We want a robotic lawn mower for people with a small or middling garden, up to about 800 m2, who don't want to mow any more and don't want to look after a machine either. It lives outside all season on its charging dock, stays inside a buried boundary wire and mows a bit every day. Plan on 30,000 a year.

It should cut 200 mm wide, at any height from 25 to 50 mm, set at the keys without turning the machine over. It has to climb a 40% bank and run 90 minutes on a charge. Keep it within 700 mm long, 500 mm wide and 320 mm high so it gets under shrubs and garden benches, and under 12 kg so one person can carry it by one hand. Rain and a garden hose mustn't hurt it: IP56. Owners change the blades themselves, with no tools.

It works among children, pets and garden chairs. When it touches something, from any side, it must notice and turn away. The blades must be standing within 2 s of someone hitting stop, lifting it or tipping it. It will go to a test house for IEC 60335-2-107.

The dock exists already and stays as it is. It gives 21 V at up to 2.5 A for an 18 V battery. A tongue stands out 70 mm from its flat upright front wall, 78 mm wide and 30 mm high, with its middle 122 mm above the ground and a contact plate on each side. The last 10 mm taper to 60 mm wide. The mower drives on nose first until it touches the wall.

## Design

**What bank, lawn and garden ask**

At the 12 kg limit the mower weighs 118 N. A 40% bank (21.8°) pulls back 44 N. Grass drag, taken as 0.15 of the load on the ground, adds 16 N. The wheels must push 60 N. Ninety minutes of run, a hard stop of the blades and a hose from any side are the other cases.

**Decisions**

1. **Two driven wheels at the back, two casters at the nose.** It steers by wheel speed and turns on the spot. Four driven wheels would grip better, but two more drives at 0.79 kg each, and their wheels in place of casters, add about 2 kg and break the 12 kg limit. Driven wheels at the nose lose their load uphill, just when they need it.

2. **The battery lies across, 135 mm ahead of the axle.** I estimate that the nose then goes light at a 53% climb. The same 0.65 kg pack 100 mm behind the axle would bring that down to about 44%, too close to 40%.

3. **Wheel drives.** Each wheel needs 60 / 2 × 0.112 m = 3.4 N m. A 0.075 N m brushless motor on a 72:1 planetary gearbox gives 3.8 N m at 70% efficiency, and 3250 / 72 = 45 rpm, or 0.53 m/s. The tyre runs 32 mm outboard of a 6001 bearing. Twice the full weight on one wheel bends the 12 mm shaft with 236 × 32 / 170 = 44 MPa. The PA6-GF30 housing carries bearing, lip seal and gearbox, and sits in a collar of the tub with an O-ring. The wheels are 224 mm over lugs 7 mm high.

4. **Three small swinging blades on a disc.** A rigid steel bar of 200 × 50 × 3 mm at 3,350 rpm holds about 51 J. A 2.9 g blade holds 1.2 J and folds back when it hits a stone. Pivots at 73 mm and 26.6 mm of blade beyond them make the 200 mm circle. Each blade pulls 0.0029 × 351² × 0.083 = 30 N on its pin. The 0.17 N m, 60 W motor drives the disc directly. A twist-lock plate holds the blades, latched by two teeth that fingers push up.

5. **The motor rises with the disc.** Raising the whole chassis would mean lifting over 100 N; the head weighs about 14 N (estimated). An M8 × 1.25 screw moves it 40 mm in 20 s and holds by its own friction. At 0.16 N m on the screw the nut can push with about 150 N, before friction in the guide; the drive is rated at 50 N. Both guide rods stand 21 mm from the screw. At a friction of 0.2 and bushes 22.8 mm apart, 2 × 0.2 × 21 / 22.8 = 0.37, so the cup slides. A guiding rod across the cup, 97 mm away, gives 1.7 and jams.

6. **The whole shell is the bumper.** Switches behind a nose bumper miss a knock from the side and a hand under the edge. Here the shell stands on four rubber posts, floats 15 mm back, 8 mm forward and 6 mm aside, and lifts 3 mm. Hall sensors in the chassis read two magnets in it through the closed lid. The posts give 4 × 2.3 = 9.2 N/mm, so 15 mm takes up 1.0 J of the 1.5 J at full speed; two buffers on the lid take the rest. The rear skirt closes over the drive wheels: in open arches their outer faces, 212 mm from the middle, would lie almost flush with the shell and take a knock themselves. Its sides stand 225 mm out and about 7 mm clear of the wheels, more than the 6 mm of side float.

7. **One sealed tub.** Motors, main board and battery sit in a PP-GF30 tub, which does not swell in water. A 4 mm foam cord in a 2.8 mm groove is squeezed by 30% under 14 screws. A rolling rubber boot seals the moving head, and a membrane vent evens out the pressure.

8. **Stopping.** The red key works two channels of two switches. Either channel, or a broken lead, clears a latch that cuts all drives and shorts the motor windings. With a time constant of 0.4 s the disc is below 1% of its speed after 2 s. The casters drop 8 mm when the nose leaves the ground, and a sensor over each stem notices. A tilt sensor on the main board, which measures acceleration and turn rate, is set to 27°, above the bank's 21.8°. On a tilt or a lift the controller clears the latch within 0.1 s; a plain threshold would take a bump of the shell for a lift. The 1.9 s that remain bring the disc down to e^(−1.9 / 0.4) = 0.9% of its speed. A watchdog clears the latch if the controller hangs.

9. **Docking.** Two bronze leaves stand 74 mm apart in a box behind a window in the nose, and the 78 mm tongue spreads them. Once the tongue sat more than 2 mm to one side, the far leaf would lose its plate, so guide ribs above and below the leaves, 80 mm apart, hold it within about 1 mm. At the mouth they open to 84 mm: the 60 mm tip finds its way in from 12 mm off centre, and its taper pushes the nose across. The box stays about 2 mm clear of the bumper when the shell is pushed fully back.

10. **Power and leads.** Ten 18650 cells, five in series and two in parallel, give 18 V and 90 Wh. That allows 60 W on average for 90 minutes; a single row would allow 30 W. Leads run round the tub with bends of four diameters. The blade motor's lead has slack for its travel, and the lid's leads lie in service loops. The shell has one lead, with a sealed M12 plug.

**Making, at 30,000 a year**

- Shell pieces: moulded ASA, for sunlight, mostly 3 mm thick; the light strip is PC. Bumper and fascia open lengthwise, so the sides of the bumper's opening lean in plan.
- Tub, lid, guide and shield: moulded PP-GF30. Three slides in the tub form the wheel seats and the dock bosses.
- Forks, housings, motor cup, disc and blade plate: moulded PA6-GF30, for strength.
- Wheels: PP-GF30 moulded over a sintered stainless hub, with a TPE tyre moulded over the rim.
- Blades: stamped from 0.7 mm stainless 420, hardened, and ground on both long edges because the disc reverses.
- Pins and stems: headed from stainless wire, with rolled grooves.
- Disc hub: turned aluminium.
- Bought: motors, gearboxes, bearings, seals, battery, sensors, speaker, lead nut, rods. The rubber posts are made to our drawing.

**Assembly**

1. On the bench, press rods and foot bearing into the height guide, then the lead screw with the cup on it.
2. Fit casters, boot and guide to the tub, then blade motor, shield, bridge and gears.
3. Build each wheel drive on its housing and screw it to the tub.
4. Fit dock box, boards, battery and strap; plug in the leads.
5. Lay the cord and close the lid with its key panel.
6. Fit posts and wheels, then hub, disc, blades and blade plate from below.
7. Build the shell, plug it in and screw it to the posts.

For service, four screws on top free the shell and 14 more open the lid. The battery is a workshop job.

**Check against the brief**

- Size: met; about 620 × 450 × 285 mm against 700 × 500 × 320 mm.
- Mass: not shown yet. The estimate, 11.0 kg, is under a tenth below the 12 kg limit, and the grip switch comes on top; add up the pieces before release and weigh the first build.
- One-hand carrying: a grip bar at the tail has about 95 mm between its cheeks; to be tested.
- Cut: met, 200 mm. Height: met, 20 to 60 mm against 25 to 50 mm, powered.
- 40% bank: torque met, 3.8 against 3.4 N m. Grip on wet grass to be tested. Backing up such a bank will not work, as the driven wheels then carry only about half the weight; it must turn and climb nose first.
- 90 minutes: to be tested. With the full 90 Wh it holds at 60 W on average; with all motors at their rating it would not. If the average in grass proves higher, the pack must grow.
- 800 m2: to be tested. One charge sweeps at most 0.53 × 0.2 × 5400 = 570 m2, before overlap, so it takes several charges.
- Boundary wire: a sensor board across the nose senses it; to be tested.
- IP56: to be tested.
- Outside all season: not shown; the life of boot, seals and motors has to be worked out and tested.
- Blade change without tools: met; fingers push the two teeth up 2 mm and turn the plate 20° off its pins.
- Touch from any side: to be tested. The floating shell takes the knock all round, at the drive wheels too, down to its hem 53 to 67 mm above the ground. What lies lower it does not feel; whether the blades can reach a hand or foot there stays open and must be settled before release. The trigger force is to be tested, and whether wet grass packs between wheel and skirt.
- Blades standing in 2 s: to be tested for stop, tipping and lift, and so is whether rough ground on a bank trips the tilt sensor. A lift by the tail grip alone is missed: the tail rises about 210 mm and bares the blades before the tilt reaches 27°. Before release, the grip must get a switch that clears the latch directly. Still to be worked out are a sealed switch that the pull of the hand works in a bar about 4 mm thick, and the way of its lead into the tub.
- IEC 60335-2-107: to be tested.
- Dock: to be tested. The tongue has about 11 mm beside it in the window, and the guides take it in from 12 mm off centre; whether the casters give way easily enough is to be tested. After about 10 mm of shell travel its tip meets the screw heads, so the mower must also come in slowly; to be tested.
- Charging: five cells are full at 5 × 4.2 = 21 V, just what the dock gives, but a diode on the way takes a part. How much charge that leaves for the 90 minutes has to be worked out.
- Volume: moulding, stamping and heading suit 30,000 a year; cycle times, mould cavities and assembly time are still to be reckoned. The posts have no stock substitute, so they need a second source.

The model does not yet have the grip switch.

design.py (build123d, millimetres) builds the pieces and their assembly, and ends with product, the parts list, where each made piece names the folder of its shop programs. Its other words: bodies: what moves as one, the first standing still; joins: how the copies of a body hold; joints: a tree, each at 0 in the pose drawn; stops: copies that meet at the end of a range; couples: gears, screws, belts and cables; rolls: how it runs on the floor; springs: their two ends; cables: drawn only; order: each copy with the way it comes from, and how far; show: about six seconds of the product at work; along: threaded on before the wire is fixed; slings: cloth or cord fast to two bodies; bends: pressed aside as the other moves; yearly: how many are made in a year; spec: the ratings, loads, sizes and flows of such a product; drives: what moves each axis. Part 1 of 4:

FILE: design.py
"""Robotic lawn mower with a 200 mm cut: a floating shell over a sealed chassis, two driven wheels, two casters, a blade disc of powered height."""

import math
from functools import cache

from build123d import *

# x points forward, y to the mower's left; the origin lies on the ground under the middle of the drive axle.
# Outlines are lists of corners (u, v, radius).

SIDES = (-1, 1)  # right, left


def tan(degrees):
    return math.tan(math.radians(degrees))


def polar(radius, degrees):
    return radius * math.cos(math.radians(degrees)), radius * math.sin(math.radians(degrees))


def both(half):
    """An outline completed by its mirror image across v = 0."""
    return [*half, *((p[0], -p[1], *p[2:]) for p in reversed(half) if p[1])]


def hexagon(across_flats):
    return [polar(across_flats / math.sqrt(3), 60 * k) for k in range(6)]


def across(half):
    """An outline completed by its mirror image across u = 0."""
    return [*half, *((-p[0], *p[1:]) for p in reversed(half) if p[0])]


def rect(u0, u1, v0, v1, r=0):
    return [(u0, v0, r), (u1, v0, r), (u1, v1, r), (u0, v1, r)]


# ---------------------------------------------------------------- walls and screws
WALL = 3
CORNER_R, ROOT_R = WALL / 2, WALL / 4  # inside corners of mouldings: between walls, and at the roots of ribs and bosses
SHUT_OFF = 3.5  # the least angle to the pull at which the halves of a mould meet
VESTIGE = 0.6  # room for what a gate leaves standing
PILOT, CLEAR, PLAY, BOSS, PILOT_DEPTH = 3.1, 4.4, 4.8, 8.5, 12  # for thread-forming screws 3.9 x 13
SMALL_PILOT, SMALL_CLEAR, SMALL_BOSS, SMALL_DEPTH = 2.3, 3.3, 6.5, 9  # for thread-forming screws 2.9 x 9.5
BOARD_T = 1.6
SEAL_T = 1  # bonded sealing washers under the M4 screws that go through the chassis
GRIP = 0.08  # interference of a seat in plastics

# ---------------------------------------------------------------- shell
SEAM_X, SEAM_GAP = -22, 0.3
HULL = both([(401, 0, 700), (381, 135, 45), (309, 200, 45), (90, 214, 1500), (-215, 197, 0)])  # hood and rear cover in plan, at HULL_Z
HULL_Z, HULL_LEAN = 100, 4
ROOF = [  # x, height in the middle, inner crease (y, z), outer crease (y, z)
    (-200, 220, 134, 212, 147, 206),
    (-100, 267, 154, 259, 167, 253),
    (0, 283, 166, 274, 180, 268),
    (100, 278, 168, 267, 183, 261),
    (200, 263, 162, 252, 184, 242),
    (300, 242, 147, 233, 183, 220),
    (400, 220, 122, 214, 178, 203),
]
SHOULDER_SLOPE, EDGE_R = 45, 2.5
BROW_R = 1.5  # one radius all round the hood's top edge
TAIL = both([(500, 260, 0), (-82, 260, 0), (-184, 158, 20), (-201, 0, 700)])  # rear face and its corner facets, at HULL_Z
TAIL_LEAN = 11
BROW = 3.3  # the hood stands this far out over the light strip
HOOD_EDGE = [(196, 96), (290, 209, 30), (440, 218)]  # x, z
STRIP_EDGE = [(221, 96), (299, 194, 25), (440, 205)]
STRIP_SEAM = [(19, 200), (27, 216)]  # y, z
BELT_X, BELT_Z, BELT_FALL = 152, 115, 2
HEM_Z, HEM_RISE = 53, 0.6
WELL = both([(4, 64, 12), (-21, 86, 12), (-130, 64, 14), (-139, 0, 300)])
WELL_Z, WELL_SLOPE, WELL_FLARE = 262, 7, 38  # its floor's height at x = 0
BADGE_X, BADGE_Z, BADGE_D, BADGE_TILT, BADGE_T = 287, 245, 76, 12, 2.5
POSTS = [(x, side * y) for x, y in ((251, 126), (-83, 126)) for side in SIDES]
POST_FOOT, POST_H, POST_D, RECESS_D = 174, 55, 20, 14
POST_BASE_AF, POST_TOP_AF, POST_TOP_H, POST_BALL, POST_LIFT = 19, 12, 6.5, (14, 38), 3  # the hexagons at a post's ends; its ball's diameter and height
BUMPER = both([(425, 0, 700), (410, 135, 50), (346, 198, 50), (140, 214, 0)])  # at HEM_Z
BUMPER_UPPER = both([(425, 0, 700), (411, 126, 62), (346, 198, 50), (140, 214, 0)])
BUMPER_LEAN, SILL_Z = 1, 90
HUMP = [(300, 177, 142, 198), (430, 162, 134, 194)]  # x, height, half width at the top and at z = 80
LEDGE_X, LEDGE_T, LEDGE_RIM = 211, 2, 4
BUMPER_OPENING = both([(385, 0, 700), (365, 127, 35), (304, 182, 30), (100, 194, 0)])
NOSE_X, NOSE_TOP, NOSE_BOTTOM = 402, (78, 147), (119, 96)  # back wall of the recess; its corners (y, z)
NOSE_FLARE, NOSE_BLEND = 58, 4
NOSE_WALL = both([(NOSE_X, 0, 900), (NOSE_X - 17, 170, 0), (300, 170, 0)])
WINDOW = across([(56, 98, 4), (49, 145, 4)])
SONAR_Y, SONAR_Z, SONAR_D, SONAR_X = 83, 185, 22, 377
SKIRT = both([(200, 225, 0), (-40, 225, 600), (-155, 210, 30), (-190, 167, 40), (-199, 0, 900)])  # at HEM_Z; its sides cover the drive wheels, clear by more than SIDE_FLOAT
SKIRT_LEAN, SKIRT_HEM, SKIRT_CREASE, SKIRT_TOP, SKIRT_CHAMFER = 2, 67, 125, 150, 10
SKIRT_OPENING = both([(200, 167, 0), (-132, 167, 10), (-169.3, 139, 25), (-187.5, 0, 700)])
ARCH = [(240, 147, 90), (195, 150, 108)]  # y, radius, height of the centre
STOOLS, STOOL_TOP, STOOL_BACK, SEAT_DRAFT = [(344, side * 108) for side in SIDES], 192, 9, 0.55  # bumper, fascia and hood meet here
STOOL_REACH = 65
ARCH_PADS = [(x, side * 176, z) for x, z in ((45, 245), (-58, 238)) for side in SIDES]
LAPS, LAP_Z = [(-10, side * 140) for side in SIDES], 259
BELT_SCREWS = [(160, side * 198) for side in SIDES]
STRIP_SCREWS, STRIP_BOSS_X, EAR_T = [(side * 45, 192) for side in SIDES], 371, 2
MAGNETS, MAGNET_Z, MAGNET_TUBE = [(248, 0), (-122, -102)], 203, 14  # over the two three-axis sensors that tell bump and lift
COMB_X, COMB_CELL, COMB_COLUMNS, COMB_DEPTH = 68, 42, 5, 8  # honeycomb under the hood
FLOAT, REAR_FLOAT, SIDE_FLOAT = 15, 8, 6  # how far the shell yields on its posts when it is struck from ahead, behind or aside
TAPE_FROM, TAPE_W, TAPE_T = 68, 8, 1.5  # the LED tapes begin beside the light board

# ---------------------------------------------------------------- chassis, all
TUB = both([(312, 100, 20), (276, 141, 25), (-150, 141, 30)])  # outside of the wall, at the rim
TUB_DRAFT, FLOOR_Z, NOSE_FLOOR_Z, STEP_X, RIM_Z = 1.5, 82, 106.5, 208, 165
GROOVE_W, GROOVE_DEPTH, CORD_D, LIP = 5, 2.8, 4, 2.5
LID_SCREWS = [*((x, side * 153) for x in (-115, -50, 50, 150, 240) for side in SIDES), *((x, side * 50) for x in (-162, 324) for side in SIDES)]
EAR, EAR_RIB_Y, EAR_RIB_H = rect(-10, 5.5, -8.5, 8.5, 4), 6, 5  # a tab of the lid round its screw, pointing outward
DECK_Z, SPINE_Z = 198, 220
NOTCH, FENCE, FENCE_TOP = rect(-18, 16, -14.5, 44, 6), (-18, 10), 214  # the lid's bay round a post on the left, and the wall beside the post's head
SPINE = rect(-30, 224, -76, 76, 35)
BATTERY = (135, -99.5, 72, 96, 39)  # x, y, length, width, height: ten 18650 cells, 5 in series by 2 in parallel; it lies across, ahead of the axle, and holds the nose down uphill
BATTERY_Z, STRAP_Y, STRAP_T, STRAP = 102, 62, 2, rect(-10, 10, -71, 71, 4)
BAY_GAP = 26  # half the opening in the bay's inner wall, for the flange of the height guide
PAD_Y, PAD_T, PAD_GAP = 28, 3, 2
MAIN_BOARD_AT, MAIN_BOARD = (-3, 0, 146), (110, 220)
MAIN_BOARD_HOLES = [(x, y) for x in (-48, 48) for y in (-103, 0, 103)]
COIL_BOARD_AT, COIL_BOARD = (264, 0, 157), (60, 208)
COIL_BOARD_HOLES = [(-2, -60), (-2, 60)]
HALL_BOARD, HALL_BOARD_HOLES, HALL_Z = (24, 34), [(0, -12), (0, 12)], 187
LIGHT_BOARD, LIGHT_BOARD_Z = (130, 28), 200
MAIN_PLUGS = {
    "right wheel": (44, -68), "blade": (44, -28), "height": (46, 28), "left wheel": (44, 68), "battery": (-46, -24), "charge": (-44, -68), "keys": (-47, 22),
    "bump": (28, -102), "home": (10, -102), "lift": (-28, -102), "shell": (26, 102), "wire": (2, 102), "speaker": (-22, 102),
}
KEY_PLUGS, COIL_PLUG, HALL_PLUG = {"main": (-80, 20), "rain": (-58, -14)}, (-18, 36), (-8, 0)
LIGHT_PADS = {"main": (0, -2), "sonar": (55, -1), "tape": (26, -2)}
SOCKET_X, SOCKET_MOUTH, SOCKET = 334, 376, rect(-47, 47, 99, 145, 5)
SOCKET_SCREWS, NOSE_GROMMET = [(-33, 122), (33, 122), (0, 139)], (0, 121)
TONGUE_GUIDE_Y, TONGUE_GUIDES_Z = 39.7, (110.5, 133.5)  # ribs beside the dock's tongue, above and below the leaves
CONTACT_T, CONTACT_W, WIRE_D, WIRE_Y, SHELL_LEAD_D = 0.5, 12, 2.2, 1.8, 5
GROMMET_HOLE, VENT, SERVICE_PORT = 10, (40, -108), (-100, -100)
SHELL_SOCKET, SOCKET_THREAD, SOCKET_FLAT, SOCKET_TOP, PLUG_Z = (286, 0), 16, 7, 207, 222  # an M12 panel socket, with its M16 x 1.5 neck and flat
SPEAKER, SPEAKER_Z, SPEAKER_D, SPEAKER_EARS, SPEAKER_EAR_Z = (70, 108), 193.4, 36, [polar(24, 45), polar(24, 225)], 188
GUARD, GUARD_Z = (8, 195, 122), 55  # the wall round the disc: rear, front, half width
GRIP_X, GRIP_Y, GRIP_TOP, GRIP_T = -180, 50, 108, 4.4  # the rear grip's bar
CHEEK_X, CHEEK_KNEE = -167.8, 142  # the edge of its cheeks, at the rim, stops the shell
LID_RIBS, BUFFER_TOP, BACKING_X, BACKING_Y = (20, 120, 160, 200), 178, (-75, -30.5), (44, 62)

# ---------------------------------------------------------------- console, in its own sloping frame
CONSOLE_DROP, CONSOLE_H, CONSOLE_WALL = 6.5, 17, 2.5
GASKET_T, GASKET_GAP = 3, 2  # closed-cell foam
STOP_KEY, INFO_KEY, BIG_KEY = (-57, 37), (-57, -37), [(19, -29, 5), (19, 29, 5), (-19, 26, 5), (-19, -26, 5)]
SMALL_KEYS, SMALL_KEY = [(-107, y) for y in (-41, 0, 41)], rect(-10, 10, -15, 15, 4)
STOP_H, STOP_TRAVEL = 6, 2
STOP_PLUNGERS, PLUNGER_GAP, COLLAR_H = [(10, 17), (-10, -17), (10, -17), (-10, 17)], 0.5, 2.5  # one in each corner of the key
LIGHT_BAR, RAIN_SENSOR = rect(-91, -86, -63, 63, 2), (-24, -68)
KEY_BOARD_Z, MAT_T, BEAD_H, BEAD_SQUEEZE = -11.5, 1.5, 1.7, 0.9
DRAINS, DRAIN_D, DRAIN_X = [(side * 57, -6) for side in SIDES], 4, (-118, -131.5)  # y, z; from the rear corners of the key tray out through the rim
KEY_BOARD = both([(-32, 80, 3), (-48, 79, 3), (-121, 63, 3)])
KEY_BOARD_HOLES = [(-42, 0), (-72, 0), (-39, -72.5), (-39, 72.5), (-107, -20.5), (-107, 20.5)]
CONSOLE_SCREWS = [(x, side * y) for x, y in ((-12, 64), (-126, 48)) for side in SIDES]  # near the corners, where they close the mat's bead and the gasket

# ---------------------------------------------------------------- wheel drives; heights are distances from the middle plane
WHEEL_R, TREAD_R, RIM_R, LUGS = 112, 105, 100, 18
WHEEL_IN, WHEEL_OUT, WEB_Y = 168, 202, 189
SPOKES, SPOKE_T = 10, 2.8  # ribs behind the wheel's web
RING_IN, RING_OUT, COVER_Y, CAP_D = 85.5, 91, 212, 39
COVER_T = 2.2
CAP_CATCH, CAP_FINGERS = 203, both([(5.4, 0), (6, CAP_D / 2), (11, CAP_D / 2), (11.6, 0)])  # the end of the cover's collar; two of the cap's fingers in plan
PETALS, PETAL = 5, both([(76, 10, 4), (59, 17, 8), (25, 7, 4)])
COVER_SCREWS = [polar(50, 90 + 360 / PETALS * (k + 0.5)) for k in range(PETALS)]
FLANGE_Y, FLANGE_H, COLLAR_BORE, O_RING_DEPTH = 149, 10.5, 46, 4.6
FLANGE_SCREWS = [(x, z) for x in (-35, 35) for z in (-14, 14)]
GEARBOX_D, GEARBOX_L, WHEEL_MOTOR_L, WHEEL_RATIO = 42, 52, 55, 72
GEARBOX_SCREWS = [polar(17.5, 45 + 90 * k) for k in range(4)]  # four M4 on the 35 circle of a 42 gearbox
SHAFT_D, SHAFT_AF = 12, 10
WHEEL_HUB_D, WHEEL_HUB_AF, WHEEL_HUB_COLLAR = 18, 21, (171, 188)  # the steel hub in the wheel, and its hexagonal collar

# ---------------------------------------------------------------- casters
CASTER_X, CASTER_Y, CASTER_R, CASTER_W, TRAIL = 286, 88, 45, 38, 26
CASTER_HUB, CASTER_CAP_D = 15, 46  # half the width over the bearings
CASTER_SCREW_R = 18.3
CROWN_Z, FORK_T, FORK_Y = 93.5, 4.3, 22
PIN_D, PIN_L, PIN_GRIP, PIN_GROOVE, PIN_HEAD = 8, 50, 46.7, (7, 1), (13, 2.5)
STEM_GUIDE, STEM_L, CASTER_DROP, STEM_MAGNET = (108, 138), 59, 8, (5, 3)  # the stem slides down in its bushes when the mower is lifted
STEM_BUSH, HOUSING_D = (10, 10, 15, 1), 22  # outside, length, flange and its thickness; the housing's pilot
HOUSING_HOLES = [(16.5, 0), *((-13, side * 37) for side in SIDES)]

# ---------------------------------------------------------------- mowing unit, drawn at its greatest height, all
MOWER_X, CUT_Z, CUT_TRAVEL = 125, 60, 40
BLADE_L, BLADE_W, BLADE_T, BLADE_EYE, BLADE_HOLE, BLADE_BEVEL, BLADE_LAND = 35, 18, 0.7, 8.4, 7.3, 20, 0.05
BLADES, PIVOT_R, PIVOT_D, PIVOT_NECK, PIVOT_HEAD, LOCK_ANGLE = 3, 73, 7, 5.6, (11, 2), 20
LATCHES, LATCH_R, LATCH_L, LATCH_T, SLIT_W = (90, 270), (42, 54), 30, 2, 1.8  # two tongues of the disc: their angles, inner and outer edge, free length
TOOTH_L, TOOTH_H, WINDOWS, WINDOW_L = 10, 3.4, 6, 20  # their teeth stand in windows of the carrier
DISC_R, DISC_Z, DISC_BOSS_Z, CARRIER_T, CARRIER_GAP = 88, 61.2, 69, 2.5, 0.2
HUB_D, HUB_TOP, HUB_FLANGE_D, HUB_FLANGE_T, HUB_SPIGOT, SPINDLE_D = 18, 76, 40, 5, 16, 8
HUB_SCREWS, KEY_W, KEYWAY_DEPTH = [polar(14.5, 60 + 120 * k) for k in range(3)], 2, 1
CUP_Z, CUP_D, CUP_TOP, BOOT_T, BOOT_GAP = 84, 68, 191.9, 1.5, 1.2
BOOT_BEAD, BOOT_BEAD_GAP = 4, 3  # the round bead of the boot's outer lip, and the room for it under the guide's foot
MOTOR_D, MOTOR_L, MOTOR_SCREW_R = 57, 76, 19
MOTOR_SCREWS = [polar(MOTOR_SCREW_R, 45 + 90 * k) for k in range(4)]  # four M4 on the 38 circle of a 57 motor
MOTOR_PILOT, MOTOR_PIN, SHIELD_PIN, CLOCK_PIN = 25, (0, MOTOR_SCREW_R), (-MOTOR_SCREW_R, 0), (3, 2.4)
SHIELD_HEM, SHIELD_MOUTH = CUT_Z + 1, (86, 22, 38)  # ahead it is cut back to a radius, from an edge that slants between two x
SHIELD_R, SHIELD_T, GUIDE_R, GUIDE_FLANGE_Z, GUIDE_TOP, BRIDGE_Z = 106, 2.6, 56, 98, 123, 192
GUIDE_SCREWS = [polar(69, 45 + 90 * k) for k in range(4)]
BRIDGE_SCREWS = [polar(50, 45 + 90 * k) for k in range(4)]
ROD_R, ROD_ANGLE, ROD_D, ROD_L, ROD_Z = 48, 25, 8, 85, 112
RODS = [polar(ROD_R, side * ROD_ANGLE) for side in SIDES]  # close beside the nut, so that its lift does not cock the cup
ROD_SLOT = rect(-4.08, 4.08, -4.7, 4.7, 3.6)  # the right rod guides the cup in two bushes; the left one, in this slot, only keeps it from turning
LEAD_X, LEAD_D, LEAD_PITCH, JOURNAL_D, JOURNAL_FLAT = 49, 8, 1.25, 5, 2
NUT_Z, NUT_SCREW_Y, NUT_T, NUT_D, NUT_FOOT, NUT_TOP = 181, 8, 3.5, 10.2, 167.5, 182.5  # a stock lead nut with a flatted flange 22 x 10.5
MODULE, GEAR_TEETH, PINION_TEETH, GEAR_Z, GEAR_W = 1, 36, 18, 201, 7
PINION_X, PINION_FOOT = LEAD_X + MODULE * (GEAR_TEETH + PINION_TEETH) / 2, 199.8
HOME_X = -44


# ---------------------------------------------------------------- sketches and drafted features
FRONT = Plane.YZ  # u = y, v = z, height = x
SIDE = Plane.XZ  # u = x, v = z, height = -y
SUB, AND = Mode.SUBTRACT, Mode.INTERSECT


def bends_of(corners):
    """Each corner's place, the directions into and out of it, and its angle."""
    spots = [Vector(*c[:2]) for c in corners]
    ways = [(b - a).normalized() for a, b in zip(spots, spots[1:] + spots[:1])]
    return [(spot, a, b, math.atan2(a.cross(b).Z, a.dot(b))) for spot, a, b in zip(spots, ways[-1:] + ways, ways)]


def set_in(corners, inset):
    """The corners of an outline that is set in all round."""
    bends = bends_of(corners)
    hand = math.copysign(1, sum(turn for *_, turn in bends))
    radii = [max(c[2] - inset * hand * math.copysign(1, turn), 0.4) if len(c) > 2 and c[2] else 0 for c, (*_, turn) in zip(corners, bends)]
    return [(*tuple(spot + Vector(0, 0, hand).cross(a + b) * (inset / (1 + a.dot(b))))[:2], r) for (spot, a, b, _), r in zip(bends, radii)]


def outline(corners, height=0, inset=0, plane=Plane.XY):
    """A sketch of straight lines and tangent arcs."""
    corners, runs = set_in(corners, inset), []
    for (*_, r), (spot, a, b, turn) in zip(corners, bends_of(corners)):
        tip, leg = spot + Vector(0, 0, height), r * abs(math.tan(turn / 2))
        runs.append([tip - a * leg, tip + (b - a).normalized() * r * (1 / math.cos(turn / 2) - 1), tip + b * leg] if r else [tip])
    edges = []
    for run, following in zip(runs, runs[1:] + runs[:1]):
        if len(run) > 1:
            edges.append(Edge.make_three_point_arc(*map(plane.from_local_coords, run)))
        edges.append(Edge.make_line(plane.from_local_coords(run[-1]), plane.from_local_coords(following[0])))
    return Face(Wire(edges))


def ruled(*sketches):
    return Solid.make_loft([s.outer_wire() for s in sketches], ruled=True)


def prism(corners, start, end, draft=0, inset=0, plane=Plane.XY):
    """An outline drawn out from start to end, narrowing on the way by the draft."""
    if not draft:
        return Solid.extrude(outline(corners, start, inset, plane), plane.z_dir * (end - start))
    return ruled(outline(corners, start, inset, plane), outline(corners, end, inset + abs(end - start) * tan(draft), plane))


def peg(at, d, start, end, draft=0, plane=Plane.XY):
    """A round boss or hole of diameter d at start, narrowing toward end by the draft."""
    base = Plane(plane.from_local_coords((*at, start)), x_dir=plane.x_dir, z_dir=plane.z_dir * math.copysign(1, end - start))
    length = abs(end - start)
    return Solid.make_cone(d / 2, d / 2 - length * tan(draft), length, base) if draft else Solid.make_cylinder(d / 2, length, base)


def section(corners):
    """The half section (radius, z) of a round piece."""
    return outline(corners, plane=SIDE)


def under(z, slope, x=0, depth=400):
    """All that lies under a plane through height z at x, which rises forward by slope degrees."""
    return prism([(x - 700, z - 700 * tan(slope)), (x + 700, z + 700 * tan(slope)), (x + 700, z - depth), (x - 700, z - depth)], -300, 300, plane=SIDE)


def boss(at, top, root, d=BOSS, plane=Plane.XY):
    """A screw boss of diameter d at its seat, which thickens toward its root."""
    return peg(at, d, top, root, -0.6, plane)


def pilot(at, d, mouth, floor, plane=Plane.XY):
    """The drafted hole for a thread-forming screw; d holds half way down."""
    return peg(at, d + abs(floor - mouth) * tan(0.6), mouth, floor, 0.6, plane)


def seat(at, d, mouth, floor, band=5.5, plane=Plane.XY):
    """The seat of a round part: a straight band at its floor, and a drafted lead-in with a chamfer."""
    way = math.copysign(1, mouth - floor)
    lead = abs(mouth - floor) - band
    with BuildPart() as bore:
        add(peg(at, d, floor, floor + way * band, 0, plane))
        add(peg(at, d, floor + way * band, mouth, -0.6, plane))
        add(peg(at, d + 2 * lead * tan(0.6) + 0.6, mouth, mouth - way * 0.4, 45, plane))
    return bore.part


def post_core(at, start, end, d=BOSS):
    """The pin that cores a tall boss out from behind; it ends 4 thinner than the boss's seat."""
    return peg(at, d - 4, end, start, -0.8)


def flatted(at, d, flat, start, end):
    """A round shaft or hole with a flat toward +x, so far from its axis."""
    return peg(at, d, start, end) - prism(moved(rect(flat, d, -d, d), *at), start, end)


def slab(sketch, amount):
    return Solid.extrude(sketch, Vector(0, 0, amount))


def moved(corners, du, dv):
    return [(c[0] + du, c[1] + dv, *c[2:]) for c in corners]


def turned_by(corners, degrees):
    return [(*tuple(Vector(*c[:2]).rotate(Axis.Z, degrees))[:2], *c[2:]) for c in corners]


def rib(a, b, foot, top, t=2.2, plane=Plane.XY):
    """A drafted rib from a to b, t thick at its foot."""
    a, b = Vector(*a), Vector(*b)
    n = Vector(0, 0, t / 2).cross((b - a).normalized())
    return prism([tuple(p)[:2] for p in (a - n, b - n, b + n, a + n)], foot, top, 0.6, 0, plane)


def at_height(builder, z):
    """The edges that lie level at z."""
    return [e for e in builder.edges() if all(abs((e @ t).Z - z) < 0.001 for t in (0, 0.5, 1))]


def inside_corners(shape, edges):
    """Those of the edges at which two faces of the shape meet in a hollow, at 20 degrees or more."""
    sides = {e: [] for e in edges}
    for face in shape.faces():
        for e in face.edges():
            if e in sides:
                sides[e].append((face.normal_at(e @ 0.5), e % 0.5))
    return [e for e, pair in sides.items() if len(pair) == 2 and pair[0][0].cross(pair[1][0]).dot(pair[0][1]) < -0.34]


def facing(at, way):
    """The place of a part whose z axis points along way."""
    return Plane(at, z_dir=way).location


# ---------------------------------------------------------------- the shell's skin; t is the depth under the outer face
CONSOLE_PLANE = Plane((0, 0, WELL_Z), x_dir=(1, 0, tan(WELL_SLOPE)), z_dir=(-tan(WELL_SLOPE), 0, 1))
BADGE_PLANE = Plane((BADGE_X, 0, BADGE_Z), x_dir=(1, 0, -tan(BADGE_TILT)), z_dir=(tan(BADGE_TILT), 0, 1))


def edges_between(shape, first, second):
    """The edges of a shape that lie on the faces of two other solids."""
    shells = [s.shells()[0] for s in (first, second)]
    return [e for e in shape.edges() if all(s.distance_to(e @ 0.5) < 0.01 for s in shells)]


@cache
def roof(t):
    """Crown and shoulder facets of hood and rear cover."""
    sections = []
    for x, top, y1, z1, y2, z2 in ROOF:
        slope = 1.9 * (top - z1) / y1
        crown = 0.85 * y1 / slope
        apex = top + crown * (math.hypot(1, slope) - 1)
        half = [(240, 20, 0), (240, z2 - (240 - y2) * tan(SHOULDER_SLOPE), 0), (y2, z2, 12), (y1, apex - slope * y1, 25), (0, apex, crown)]
        sections.append(outline(across(half), x, t, FRONT).outer_wire())
    return Solid.make_loft(sections)


@cache
def hull(t):
    return prism(HULL, HULL_Z, 300, HULL_LEAN, t)


def tail(t):
    return prism(TAIL, HULL_Z, 300, TAIL_LEAN, t)


def sunken(t):
    """The console's well, the badge's seat and the recesses over the posts."""
    return [prism(WELL, -t, 32, -WELL_FLARE, -t / 2, CONSOLE_PLANE), peg((0, 0), BADGE_D + 0.4 + 1.5 * t, -BADGE_T - t, 10, -15, BADGE_PLANE),
        *(peg(at, RECESS_D + 1.6 * t, POST_FOOT + POST_H + WALL - t, 300, -1) for at in POSTS)]


@cache
def top_skin(t):
    """Hood and rear cover as one solid."""
    with BuildPart() as skin:
        add(hull(t))
        add(roof(t), mode=AND)
        if t in (0, WALL):
            fillet([e for e in edges_between(skin.part, hull(t), roof(t)) if e.center().X > ROOF[0][0] + 1], BROW_R)
        add(tail(t), mode=AND)
        add(sunken(t), mode=SUB)
        if t == WALL:
            fillet(skin.edges(Select.NEW), CORNER_R)
    return skin.part


def rear_room():
    """The inside of the rear cover, rounded where its roof meets its tail."""
    with BuildPart() as room:
        add(roof(WALL))
        add(prism(rect(-300, 0, -203, 203), 0, 400), mode=AND)
        add(tail(WALL), mode=AND)
        fillet(edges_between(room.part, tail(WALL), roof(WALL)), CORNER_R)
        add(hull(WALL), mode=AND)
        add(sunken(WALL), mode=SUB)
        fillet([e for e in room.edges(Select.NEW) if e.center().X < -1], CORNER_R)
    return room.part


def arch_section(y, radius, centre):
    """A round arch on legs that spread by a degree."""
    (x, z), foot = polar(radius, 1), radius + centre * tan(1)
    arc = Edge.make_three_point_arc((x, y, centre + z), (0, y, centre + radius), (-x, y, centre + z))
    return Face(Wire([arc, *Wire.make_polygon([(-x, y, centre + z), (-foot, y, 0), (foot, y, 0), (x, y, centre + z)], close=False).edges()]))


@cache
def arches(t):
    rows = [(y - t / 5, r - t, z) for y, r, z in ARCH]
    return ruled(*(arch_section(*row) for row in rows), *(arch_section(-y, r, z) for y, r, z in reversed(rows)))


@cache
def skirt_skin(t):
    """Wheel arches and rear band as one solid, with the sunken pads that carry hood and rear cover."""
    lean = lambda z: t + (z - HEM_Z) * tan(SKIRT_LEAN)
    crease = SKIRT_CREASE - t / 4
    walls = prism(SKIRT, 0, 300, SKIRT_LEAN, lean(0))
    with BuildPart() as band:
        add(ruled(outline(SKIRT, 0, lean(0)), outline(SKIRT, crease, lean(crease)), outline(SKIRT, SKIRT_TOP - t, lean(SKIRT_TOP) + SKIRT_CHAMFER - t / 3)))
        add(prism(rect(-300, -100, -300, 300), -10, 300), mode=AND)
        add(prism(SKIRT, -5, 300, SKIRT_LEAN, lean(-5) + 1), mode=AND)
        if t:
            fillet([e for e in at_height(band, SKIRT_TOP - t) if e.center().X < -101], CORNER_R)
    with BuildPart() as skin:
        add(walls)
        add(arches(t), mode=AND)
        fillet([e for e in edges_between(skin.part, walls, arches(t)) if e.center().Z > 1], CORNER_R if t else EDGE_R)
        add(band.part)
        add([peg((x, y), 13 + 1.6 * t, z - t, 280, -3) for x, y, z in ARCH_PADS], mode=SUB)
        if t:
            fillet(skin.edges(Select.NEW), ROOT_R)
    return skin.part


@cache
def ledge(t):
    """All that lies under the belt line and the hump of the nose."""
    with BuildPart() as low:
        add(under(BELT_Z - t, -BELT_FALL, BELT_X))
        add(ruled(*(outline(across([(foot, 80, 0), (half, top, 30), (0, top + 2, 2000)]), x, t, FRONT) for x, top, half, foot in HUMP)))
        if t == LEDGE_T:  # the hump's foot, under the fascia's shelf
            fillet(low.edges(Select.NEW).filter_by(lambda e: abs((e % 0.5).X) > 0.9), WALL)
    return low.part


@cache
def bumper_plan(t):
    lean = lambda z: t + (z - HEM_Z) * tan(BUMPER_LEAN)
    return ruled(*(outline(plan, z, lean(z)) for plan, z in ((BUMPER, 0), (BUMPER, SILL_Z), (BUMPER_UPPER, SILL_Z + 8), (BUMPER_UPPER, 200))))


def nose_recess(t):
    (y1, z1), (y0, z0) = NOSE_TOP, NOSE_BOTTOM
    back, mouth = across([(y0, z0 + 1, 6), (y1, z1, 10)]), across([(y0 + NOSE_FLARE, z0 - 10, 6), (y1 + NOSE_FLARE, z1 + 6, 10)])
    with BuildPart() as recess:
        add(ruled(outline(back, NOSE_X - 22, -t, FRONT), outline(mouth, NOSE_X + 30, -t, FRONT)))
        add(prism(NOSE_WALL, 40, 200, 0, t), mode=SUB)
        fillet(recess.edges(Select.NEW), CORNER_R + t)
    return recess.part


def blended_nose(t):
    """A block just outside the bumper's skin, with the recess and the blend round its mouth."""
    proud, blend = (0.1, 2) if t else (0.4, NOSE_BLEND)
    wall, recess = prism(BUMPER, -5, 205, BUMPER_LEAN, t - (HEM_Z + 5) * tan(BUMPER_LEAN) - proud), nose_recess(t)
    with BuildPart() as nose:
        add(wall)
        add(recess, mode=SUB)
        fillet(edges_between(nose.part, wall, recess), blend)
    return nose.part


@cache
def bumper_skin(t):
    with BuildPart() as skin:
        add(bumper_plan(t))
        add(ledge(LEDGE_T + t), mode=AND)
        fillet([e for e in edges_between(skin.part, bumper_plan(t), ledge(LEDGE_T + t)) if e.center().X > BELT_X], CORNER_R if t else EDGE_R)
        add(blended_nose(t), mode=AND)
    return skin.part


def ahead_of(edge, inset=0):
    """All that lies ahead of and under an edge of the light strip, seen from the side."""
    return prism([*edge, (440, 60), (edge[0][0], 60)], -300, 300, 0, inset, SIDE)


def behind(x):
    return prism(rect(-400, x, -300, 300), -10, 400)


def below_skirt(t=0):
    """All that lies under the skirt's hem."""
    return prism([(-300, SKIRT_HEM + t), (0, SKIRT_HEM + t), (20, HEM_Z + t), (300, HEM_Z + t), (300, -10), (-300, -10)], -300, 300, plane=SIDE)


def below_hood():
    return under(BELT_Z - LEDGE_T + SEAM_GAP, -BELT_FALL, BELT_X)


def skirt_opening():
    return prism(SKIRT_OPENING, 270, 45, 1)


def magnet_tube(at):
    return peg(at, MAGNET_TUBE, MAGNET_Z, 290, -0.6) - peg(at, 10.1, MAGNET_Z, MAGNET_Z + 5) - peg(at, 9.2, MAGNET_Z + 5, 290, 0.6)


def tube_fins(at):
    """Four gussets that brace a magnet's tube against the roof."""
    fin = lambda a: ruled(outline(moved(turned_by(rect(5.5, 7, -0.6, 0.6), a), *at), MAGNET_Z + 9), outline(moved(turned_by(rect(5.5, 32, -1.1, 1.1), a), *at), 260))
    return [fin(45 + 90 * k) for k in range(4)]


def post_pocket(at):
    """A hexagonal socket under a recess: it centres the head of a post, and keeps it from turning with its screw."""
    top = POST_FOOT + POST_H
    mouth, socket = top - POST_TOP_H + 0.5, moved(hexagon(POST_TOP_AF + 0.2), *at)
    return peg(at, RECESS_D + 4.5, top + 1, mouth, 0.8) - prism(socket, top, mouth, -0.6) - prism(socket, mouth + 1.3, mouth, -30)


def roof_boss(at, foot):
    """A screw boss that hangs from the roof, cored all the way up."""
    return boss(at, foot, 290) - peg(at, PILOT + 0.1, foot, 290, 0.6)


def honeycomb():
    """Ribs that stiffen the hood's crown."""
    cells = [(COMB_X + k * COMB_CELL * math.sqrt(3) / 2, (n - (4 - k % 2) / 2) * COMB_CELL) for k in range(COMB_COLUMNS) for n in range(5 - k % 2)]
    cell = [(*corner, 3) for corner in hexagon(COMB_CELL)]
    with BuildPart() as comb:
        add([prism(moved(cell, *at), 284, 235, 0.55, -1.05) for at in cells])
        add([prism(moved(cell, *at), 284, 235, -0.55, 1.05) for at in cells], mode=SUB)
        add(roof(WALL / 2), mode=AND)
        add(roof(WALL / 2).translate((0, 0, -WALL / 2 - COMB_DEPTH)), mode=SUB)
    return comb.part


# ---------------------------------------------------------------- shell pieces
def make_hood():
    pads = [p for p in ARCH_PADS if p[0] > SEAM_X]
    seats = [*((at, STOOL_TOP + WALL) for at in STOOLS), *(((x, y), z) for x, y, z in pads), *((at, LAP_Z) for at in LAPS)]
    with BuildPart() as bosses:
        add([roof_boss(at, z) for at, z in seats])
        add([magnet_tube(MAGNETS[0]), *tube_fins(MAGNETS[0])])
        add(top_skin(WALL / 2), mode=AND)
    with BuildPart() as hood:
        add(top_skin(0))
        add(top_skin(WALL), mode=SUB)
        add(behind(SEAM_X), mode=SUB)
        add(ahead_of(HOOD_EDGE), mode=SUB)
        add(arches(-SEAM_GAP), mode=SUB)
        add(below_hood(), mode=SUB)
        add(prism(WELL, -6, 3, -8, 1.5, CONSOLE_PLANE), mode=SUB)
        add(honeycomb())
        fillet(hood.edges(Select.NEW), ROOT_R)
        add(bosses.part)
        add([post_pocket(at) for at in POSTS[:2]])
        add([peg(at, 5.5, POST_FOOT, 260) for at in POSTS[:2]], mode=SUB)
        # pry slot ahead of the badge
        add(prism(rect(BADGE_D / 2 - 2, BADGE_D / 2 + 23, -1, 1), -1.6, 3, -14, 0, BADGE_PLANE), mode=SUB)
    return hood.part


def make_rear_cover():
    pads, edge = [p for p in ARCH_PADS if p[0] < SEAM_X], SEAM_X - SEAM_GAP
    with BuildPart() as bosses:
        add([roof_boss((x, y), z) for x, y, z in pads])
        add(magnet_tube(MAGNETS[1]))
        add([ruled(outline(rect(edge - 2.4, edge + 0.2, y - 9, y + 9), LAP_Z - WALL), outline(rect(edge - 2.8, edge - 0.1, y - 9.4, y + 9.4), 282)) for x, y in LAPS])
        add(top_skin(WALL / 2), mode=AND)
    with BuildPart() as cover:
        add(top_skin(0))
        add(rear_room(), mode=SUB)
        add(behind(edge), mode=AND)
        add(arches(-SEAM_GAP) - [peg(at, 2 * RECESS_D, POST_FOOT, 300) for at in POSTS[2:]], mode=SUB)
        add(under(SKIRT_TOP + SEAM_GAP, 0), mode=SUB)
        add(prism(WELL, -6, 3, -8, 1.5, CONSOLE_PLANE), mode=SUB)
        add(bosses.part)
        add([prism(rect(SEAM_X - 2, x + 8, y - 8, y + 8), LAP_Z - WALL, LAP_Z) for x, y in LAPS])
        fillet(inside_corners(cover.part, at_height(cover, LAP_Z)), 1)
        add([peg(at, CLEAR, LAP_Z - WALL, LAP_Z) for at in LAPS], mode=SUB)
        add([post_pocket(at) for at in POSTS[2:]])
        add([peg(at, 5.5, POST_FOOT, 260) for at in POSTS[2:]], mode=SUB)
    return cover.part


BELT_SEAT = BELT_Z - LEDGE_T - WALL - 0.6  # under the bumper's top flange


def make_rear_skirt():
    with BuildPart() as skirt:
        add(skirt_skin(0))
        add(skirt_skin(WALL), mode=SUB)
        add(below_skirt(), mode=SUB)
        add(skirt_opening(), mode=SUB)
        add([peg((x, y), CLEAR, z - WALL, z) for x, y, z in ARCH_PADS], mode=SUB)
        # posts on the front legs carry the bumper's ends
        add([boss(at, BELT_SEAT, HEM_Z) for at in BELT_SCREWS])
        add([rib((BELT_X - 4, y), (x - 3, y), HEM_Z, BELT_SEAT - 2, WALL) for x, y in BELT_SCREWS])
        fillet(skirt.edges(Select.NEW).filter_by(lambda e: e.length > 20), 1)
        add([pilot(at, PILOT, BELT_SEAT, BELT_SEAT - PILOT_DEPTH) for at in BELT_SCREWS], mode=SUB)
        add([post_core(at, HEM_Z, BELT_SEAT - PILOT_DEPTH - 2) for at in BELT_SCREWS], mode=SUB)
    return skirt.part


def stool(at, t):
    """A hollow step on the bumper's top flange, open to the rear."""
    x, y = at
    step = ruled(*(outline(rect(y - half, y + half, 150, STOOL_TOP - (run - t) * tan(SEAT_DRAFT), CORNER_R + WALL), x + run - t, t, FRONT) for run, half in ((-STOOL_BACK, 11), (12, 10.6))))
    return step.fillet(1 + WALL - t, step.faces().sort_by(Axis.X)[-1].edges())


def bumper_opening(foot=60, top=200):
    """Its sides, and the tongues that carry the stools, lean in plan so that the mould can shut along them."""
    with BuildPart() as opening:
        add(prism(BUMPER_OPENING, foot, top))
        add([prism(moved(both([(STOOL_REACH - STOOL_BACK, 13 + STOOL_REACH * tan(SHUT_OFF)), (-STOOL_BACK, 13)]), *at), foot, top) for at in STOOLS], mode=SUB)
    return opening.part


def make_bumper():
    with BuildPart() as stools:
        add([stool(at, 0) for at in STOOLS])
        add(ledge(LEDGE_T + WALL / 2), mode=SUB)
    with BuildPart() as bumper:
        add(bumper_skin(0))
        add(bumper_skin(WALL), mode=SUB)
        add(under(HEM_Z, HEM_RISE, BELT_X), mode=SUB)
        add(behind(BELT_X + SEAM_GAP), mode=SUB)
        add(bumper_opening(), mode=SUB)
        add(prism(WINDOW, NOSE_X - 15, NOSE_X + 5, -3, 0, FRONT), mode=SUB)
        add(stools.part)
        fillet(inside_corners(bumper.part, bumper.edges(Select.NEW)), 1)
        add([stool(at, WALL) for at in STOOLS], mode=SUB)
        add([peg(at, CLEAR, STOOL_TOP - 5, STOOL_TOP + 1) for at in STOOLS], mode=SUB)
        # level seats for the screws at the belt line
        add([prism(rect(BELT_X + SEAM_GAP, x + 6, y - 6, y + 6), BELT_SEAT, BELT_SEAT + 1) for x, y in BELT_SCREWS])
        add([peg(at, 9, BELT_SEAT + WALL - 0.2, 130) for at in BELT_SCREWS], mode=SUB)
        add([peg(at, CLEAR, BELT_SEAT, 130) for at in BELT_SCREWS], mode=SUB)
    return bumper.part


def make_fascia():
    with BuildPart() as shelf:
        add(bumper_plan(LEDGE_RIM))
        add(ledge(0), mode=AND)
        add(behind(LEDGE_X), mode=SUB)
        add(hull(BROW) - ahead_of(STRIP_EDGE), mode=SUB)
    with BuildPart() as inside:
        add([peg((side * SONAR_Y, SONAR_Z), SONAR_D + 4.4, SONAR_X - 12, 400, -0.6, FRONT) for side in SIDES])
        add([boss(at, STRIP_BOSS_X, 400, SMALL_BOSS, FRONT) for at in STRIP_SCREWS])
        add([prism(rect(y - 8, y + 8, STOOL_TOP, STOOL_TOP + WALL), x - 8, 400, -SEAT_DRAFT, 8 * tan(SEAT_DRAFT), FRONT) for x, y in STOOLS])
        add(hull(BROW + WALL / 2), mode=AND)
    with BuildPart() as fascia:
        add(hull(BROW))
        add(ahead_of(STRIP_EDGE), mode=AND)
        add(shelf.part)
        add(hull(BROW + WALL), mode=SUB)
        add(ledge(LEDGE_T), mode=SUB)
        add(inside.part)
        add([seat((side * SONAR_Y, SONAR_Z), SONAR_D + 0.1, 390, SONAR_X - 12, 2.8, FRONT) for side in SIDES], mode=SUB)
        add([pilot(at, SMALL_PILOT, STRIP_BOSS_X, STRIP_BOSS_X + 8, FRONT) for at in STRIP_SCREWS], mode=SUB)
        add([peg(at, CLEAR, STOOL_TOP - 1, STOOL_TOP + WALL + 1) for at in STOOLS], mode=SUB)
    return fascia.part


def strip_ear(at):
    """A bracket behind the light strip, seen from the side."""
    y, z = at
    back, top, lean = STRIP_BOSS_X - EAR_T, z + 19, tan(SEAT_DRAFT)
    side = prism([(back + 4 * lean, z - 4), (STRIP_BOSS_X - 4 * lean, z - 4), (STRIP_BOSS_X + 19 * lean, top), (400, top + 1.5), (400, top + 8), (back - 27 * lean, top + 8)],
        -y - 6, -y + 6, plane=SIDE)
    return side & prism(rect(360, 410, y - 5, y + 5), z - 4, top + 8, -0.6)


def make_light_strip():
    with BuildPart() as ears:
        add([strip_ear(at) for at in STRIP_SCREWS])
        add(hull(BROW + WALL / 2), mode=AND)
        add(ahead_of(HOOD_EDGE, 0.1), mode=AND)
    with BuildPart() as seams:
        add([rib((side * STRIP_SEAM[0][0], STRIP_SEAM[0][1]), (side * STRIP_SEAM[1][0], STRIP_SEAM[1][1]), 390, 375, 1.3, FRONT) for side in SIDES])
        add(hull(BROW + 0.25), mode=SUB)
    with BuildPart() as strip:
        add(hull(BROW))
        add(hull(BROW + WALL), mode=SUB)
        add(ahead_of(HOOD_EDGE, 0.1), mode=AND)
        add(ahead_of(STRIP_EDGE, -0.2), mode=SUB)
        add(under(BELT_Z + 0.2, -BELT_FALL, BELT_X), mode=SUB)
        add(seams.part, mode=SUB)
        add(ears.part)
        add([prism([(y - 1.8, z - 5), (y + 1.8, z - 5), (y + 1.65, z + 1.7, 1.6), (y - 1.65, z + 1.7, 1.6)], STRIP_BOSS_X - EAR_T - 1, STRIP_BOSS_X + 1, plane=FRONT)
            for y, z in STRIP_SCREWS], mode=SUB)
    return strip.part


def make_badge():
    with BuildPart() as badge:
        revolve(section([(0, -BADGE_T), (BADGE_D / 2, -BADGE_T), (BADGE_D / 2 - 0.1, -0.1, 0.6), (BADGE_D / 4, 0.4, 300), (0, 0.4)]), Axis.Z)
    return badge.part


# ---------------------------------------------------------------- chassis
AXLE = Plane((0, 0, WHEEL_R), x_dir=(1, 0, 0), z_dir=(0, 1, 0))  # height = y
CASTERS = [(CASTER_X, side * CASTER_Y) for side in SIDES]
HOUSING_SCREWS = [at for caster in CASTERS for at in moved(HOUSING_HOLES, *caster)]
STRAP_SCREWS = [(BATTERY[0] + side * STRAP_Y, BATTERY[1]) for side in SIDES]
BATTERY_TOP = BATTERY_Z + BATTERY[4]
STRAP_Z = BATTERY_TOP + PAD_GAP
FLOOR_TOP = FLOOR_Z + WALL
SEAT_Z = RIM_Z + WALL  # top of the lid's flange


def tub_posts():
    """Place, seat and floor of all that stands on the tub's floor."""
    return [
        *((at, STRAP_Z, FLOOR_Z) for at in STRAP_SCREWS),
        *((at, MAIN_BOARD_AT[2], FLOOR_Z) for at in moved(MAIN_BOARD_HOLES, *MAIN_BOARD_AT[:2])),
        *((at, GUIDE_FLANGE_Z, FLOOR_Z) for at in moved(GUIDE_SCREWS, MOWER_X, 0)),
        *((at, COIL_BOARD_AT[2], NOSE_FLOOR_Z) for at in moved(COIL_BOARD_HOLES, *COIL_BOARD_AT[:2])),
    ]

@cache
def tub_skin(t):
    floor = [(-300, FLOOR_Z), (STEP_X, FLOOR_Z, 8), (STEP_X + 14, NOSE_FLOOR_Z, 8), (400, NOSE_FLOOR_Z), (400, 300), (-300, 300)]
    with BuildPart() as skin:
        add(prism(TUB, RIM_Z + 10, FLOOR_Z - 5, TUB_DRAFT, t - 10 * tan(TUB_DRAFT)))
        add(prism(floor, -200, 200, 0, t, SIDE), mode=AND)
        fillet([e for e in skin.edges() if e.center().Z < NOSE_FLOOR_Z + WALL + 1 and e.bounding_box().max.Z < NOSE_FLOOR_Z + WALL + 1 and outline(TUB, e.center().Z,
            t + 3).distance_to(e @ 0.5) > 0.1], 4.5 - t)
        # closed pockets for the caster housings; the wire sensor board lies on them
        add([peg(at, HOUSING_D + 0.3 + 2 * t, NOSE_FLOOR_Z - 1, COIL_BOARD_AT[2] - WALL + t, 0.6) for at in CASTERS], mode=SUB)
        fillet(skin.edges(Select.NEW), 0.5 + t / 3)
        fillet(at_height(skin, COIL_BOARD_AT[2] - WALL + t), CORNER_R + t)
    return skin.part


GRIP_SLOPE = [(CHEEK_X, RIM_Z), (CHEEK_X - (RIM_Z - CHEEK_KNEE) * tan(SHUT_OFF), CHEEK_KNEE), (GRIP_X + GRIP_T / 2, GRIP_TOP), (GRIP_X - 60, GRIP_TOP)]  # x, z


def rear_grip():
    """A bar on two cheeks, just inside the skirt's hem, with room for four gloved fingers."""
    with BuildPart() as cheeks:
        add([rib((-140, side * GRIP_Y), (GRIP_X, side * GRIP_Y), RIM_Z, FLOOR_Z + 6, 3.9) for side in SIDES])
        add(prism([*GRIP_SLOPE, (GRIP_X - 60, RIM_Z)], -100, 100, plane=SIDE), mode=SUB)
    with BuildPart() as grip:
        add(rib((GRIP_X, -GRIP_Y - 4), (GRIP_X, GRIP_Y + 4), GRIP_TOP, FLOOR_Z, GRIP_T))
        fillet(grip.edges().group_by(Axis.Z)[0], 1.6)
        add(cheeks.part)
        fillet(inside_corners(grip.part, grip.edges().filter_by(lambda e: e.length > 10)), CORNER_R)
    return grip.part


def battery_bay():
    """Two angled walls that hold the pack against the tub's right side."""
    x, y, length, width, _ = BATTERY
    bay, top = rect(x - width / 2 - 0.5, x + width / 2 + 0.5, y - length, y + length / 2 + 0.5, 2), BATTERY_Z + 9
    with BuildPart() as walls:
        add(prism(bay, top, FLOOR_Z + 1, -0.6, -2) - prism(bay, FLOOR_Z, top, -0.6))
        add(prism(rect(MOWER_X - BAY_GAP, MOWER_X + BAY_GAP, y, 0), FLOOR_Z, top, -0.6), mode=SUB)
        add(tub_skin(WALL / 2), mode=AND)
    return walls.part


def make_tub():
    groove_z = RIM_Z - GROOVE_DEPTH
    x, y, _, width, _ = BATTERY
    with BuildPart() as seats:
        # collars and bosses for the wheel drives, bosses for the charging socket
        for side in SIDES:
            add(peg((0, 0), COLLAR_BORE + 8.4, side * FLANGE_Y, side * 130, -0.6, AXLE))
            add([boss(at, side * FLANGE_Y, side * 130, BOSS, AXLE) for at in FLANGE_SCREWS])
        add([boss(at, SOCKET_X, 300, BOSS, FRONT) for at in SOCKET_SCREWS])
        add(tub_skin(WALL / 2), mode=SUB)
    rear, front, half = GUARD
    with BuildPart() as tub:
        add(tub_skin(0))
        add(prism(TUB, RIM_Z, groove_z - WALL, 1, -GROOVE_W - LIP))
        fillet(tub.edges(Select.NEW).group_by(Axis.Z)[0], CORNER_R)
        add(rear_grip())
        fillet([e for e in tub.edges(Select.NEW) if e.center().Z < groove_z and e.center().X > TUB[2][0] - GROOVE_W - LIP + 0.5], 1.2)
        # guard wall round the disc, with the post that takes the sprue
        guard = [(front, -half, 0), (rear, -half, 40), (rear, half, 40), (front, half, 0)]
        add(prism(guard, FLOOR_Z + 1, GUARD_Z, 0.6, -1.6) - prism([(u + 9 * (u == front), v, r) for u, v, r in guard], FLOOR_Z + 1, GUARD_Z, -0.6, 1.6))
        add(peg((rear, 0), 6, GUARD_Z, FLOOR_Z + 1, -1))
        fillet(inside_corners(tub.part, tub.edges(Select.NEW).filter_by(lambda e: e.length > 10)), CORNER_R)
        fillet(inside_corners(tub.part, at_height(tub, FLOOR_Z)), 1.2)
        add([boss(at, RIM_Z - PILOT_DEPTH - 2, RIM_Z) for at in LID_SCREWS])
        add([peg(at, 11, RIM_Z, groove_z - WALL, 1) for at in LID_SCREWS])
        add(seats.part)
        fillet(tub.edges(Select.NEW), ROOT_R)
        add(tub_skin(WALL), mode=SUB)
        add(prism(rect(-300, 400, -200, 200), RIM_Z, 200), mode=SUB)
        add(prism(TUB, RIM_Z, groove_z, 0, -GROOVE_W) - prism(TUB, RIM_Z, groove_z, 0, 0.05), mode=SUB)
        fillet(at_height(tub, groove_z), 1.2)
        add(prism(TUB, RIM_Z, RIM_Z - 2, 45, WALL - 1), mode=SUB)  # leads the lid's tongue in
        add([pilot(at, PILOT, RIM_Z, RIM_Z - PILOT_DEPTH) for at in LID_SCREWS], mode=SUB)
        # posts, cored from below where they are tall
        add([boss(at, top, floor + 1) for at, top, floor in tub_posts()])
        fillet(tub.edges(Select.NEW), CORNER_R)
        add([pilot(at, PILOT, top, top - PILOT_DEPTH - 1) for at, top, floor in tub_posts()], mode=SUB)
        add([post_core(at, floor, top - PILOT_DEPTH - 3) for at, top, floor in tub_posts() if top - floor > 20], mode=SUB)
        add([rib((x + HOUSING_HOLES[0][0], y), (TUB[0][0] - WALL, y), NOSE_FLOOR_Z + 2.5, NOSE_FLOOR_Z + PILOT_DEPTH + 1, 5) for x, y in CASTERS])
        add([boss(at, NOSE_FLOOR_Z + PILOT_DEPTH + 2, NOSE_FLOOR_Z + 1) for at in HOUSING_SCREWS])
        add([pilot(at, PILOT, NOSE_FLOOR_Z, NOSE_FLOOR_Z + PILOT_DEPTH) for at in HOUSING_SCREWS], mode=SUB)
        # battery bay and floor ribs
        add(battery_bay())
        fillet(tub.edges(Select.NEW), 1)
        add([rib((x - width / 2 - 1.5, y + side * 20), (x + width / 2 + 1.5, y + side * 20), FLOOR_Z + 1, BATTERY_Z) for side in SIDES])
        fillet(tub.edges(Select.NEW), ROOT_R)
        add([rib((-40, side * 22), (55, side * 22), FLOOR_Z + 1, FLOOR_TOP + 5.5) for side in SIDES])
        fillet(tub.edges(Select.NEW), 1)
        add([rib((at, -136.5), (at, 136.5), FLOOR_Z + 2.5, FLOOR_TOP + 7) for at in (-32, 32)])
        fillet(tub.edges(Select.NEW), ROOT_R)
        add([rib((MOWER_X + u, 72), (MOWER_X + u, 136.5), FLOOR_Z + 2.5, FLOOR_TOP + 7) for u in (-30, 30)])
        fillet(tub.edges(Select.NEW), ROOT_R)
        # openings: mowing unit, service port, wheel drives with their O-ring seats, charging lead
        add(peg((MOWER_X, 0), 2 * GUIDE_R - 2, FLOOR_Z, FLOOR_TOP), mode=SUB)
        add(peg(SERVICE_PORT, GROMMET_HOLE, FLOOR_Z, FLOOR_TOP), mode=SUB)
        for side in SIDES:
            add(peg((0, 0), COLLAR_BORE, side * (FLANGE_Y - 8), side * 132, 0.6, AXLE), mode=SUB)
            add(peg((0, 0), COLLAR_BORE, side * (FLANGE_Y - 8), side * FLANGE_Y, -0.5, AXLE), mode=SUB)
            add(peg((0, 0), COLLAR_BORE + 3.6, side * FLANGE_Y, side * (FLANGE_Y - O_RING_DEPTH), 0, AXLE), mode=SUB)
            add(peg((0, 0), COLLAR_BORE + 5.2, side * FLANGE_Y, side * (FLANGE_Y - 1.6), 28, AXLE), mode=SUB)
            add([pilot(at, PILOT, side * FLANGE_Y, side * (FLANGE_Y - 10.8), AXLE) for at in FLANGE_SCREWS], mode=SUB)
        add([pilot(at, PILOT, SOCKET_X, SOCKET_X - 22, FRONT) for at in SOCKET_SCREWS], mode=SUB)
        add(peg(NOSE_GROMMET, GROMMET_HOLE, 305, 315, 0, FRONT), mode=SUB)
    return tub.part


TURRET_TOP = -CONSOLE_DROP - CONSOLE_H - GASKET_GAP
LID_INSET = WALL + 0.4


def on_console(at, height):
    return CONSOLE_PLANE.from_local_coords((*at, height))


@cache
def lid_skin(t):
    """Deck, the spine over the mowing unit, the turret under the console, and a bay, open to the side, for each post."""
    crest, hollow = CORNER_R + WALL - t, CORNER_R + t
    with BuildPart() as spine:
        add(prism(SPINE, DECK_Z - 12, SPINE_Z - t, 3, t - 0.2))
        fillet(spine.edges().group_by(Axis.Z)[-1], crest)
    with BuildPart() as turret:
        add(prism(moved(WELL, 3, 0), 245, DECK_Z - 14, -2, t - 5))
        add(prism(rect(-300, 100, -200, 200), TURRET_TOP - t, -200, 0, 0, CONSOLE_PLANE), mode=AND)
        fillet(turret.edges(Select.NEW), 2 - t / 6)
        add(spine.part)
        fillet([e for e in turret.edges(Select.NEW) if e.center().Z > DECK_Z - 11], CORNER_R)
    bays = [prism([(x + u, y + math.copysign(1, y) * v, r) for u, v, r in NOTCH], POST_FOOT - t, DECK_Z + 5, -1.5, -t) for x, y in POSTS]
    with BuildPart() as skin:
        add(prism(TUB, RIM_Z - 4 - t, DECK_Z - t, 1, LID_INSET + t))
        fillet(skin.edges().group_by(Axis.Z)[-1], crest + 1)
        add([bay.fillet(hollow, bay.edges().group_by(Axis.Z)[0]) for bay in bays], mode=SUB)
        fillet(skin.edges(Select.NEW), 2.5 - t / 3)
        add(turret.part)
        fillet(skin.edges(Select.NEW), CORNER_R)
    return skin.part


def hall_screws(at):
    return moved(HALL_BOARD_HOLES, *at)


def bump_buffer(at):
    """A plate on two ribs, one float behind a stool of the bumper."""
    x, y = at[0] - STOOL_BACK - FLOAT, at[1]
    with BuildPart() as buffer:
        add(prism(rect(x - WALL, x, y - 13, y + 13), RIM_Z, BUFFER_TOP, 0.6, -0.06))
        add([rib((285, y + side * 9.5), (x - 1, y + side * 9.5), RIM_Z, BUFFER_TOP, WALL) for side in SIDES])
        fillet(inside_corners(buffer.part, buffer.edges()), CORNER_R)
    return buffer.part


def at_ear(corners, at):
    """An outline at a lid screw, with u pointing outward."""
    x, y = at
    return moved(turned_by(corners, math.copysign(90, y) if abs(y) > TUB[1][1] else 90 - math.copysign(90, x)), x, y)


def fence(at):
    """A braced wall, one float inboard of a post's head."""
    x, side = at[0], math.copysign(1, at[1])
    y = at[1] - side * (POST_D / 2 + SIDE_FLOAT + WALL / 2)
    with BuildPart() as wall:
        add(rib((x + FENCE[0], y), (x + FENCE[1], y), DECK_Z - 2, FENCE_TOP, WALL))
        add([rib((x + u, y), (x + u, y - side * 10), DECK_Z - 2, FENCE_TOP - 2) for u in (-9, 2)])
        fillet(inside_corners(wall.part, wall.edges().filter_by(lambda e: e.length > 5)), 1)
    return wall.part
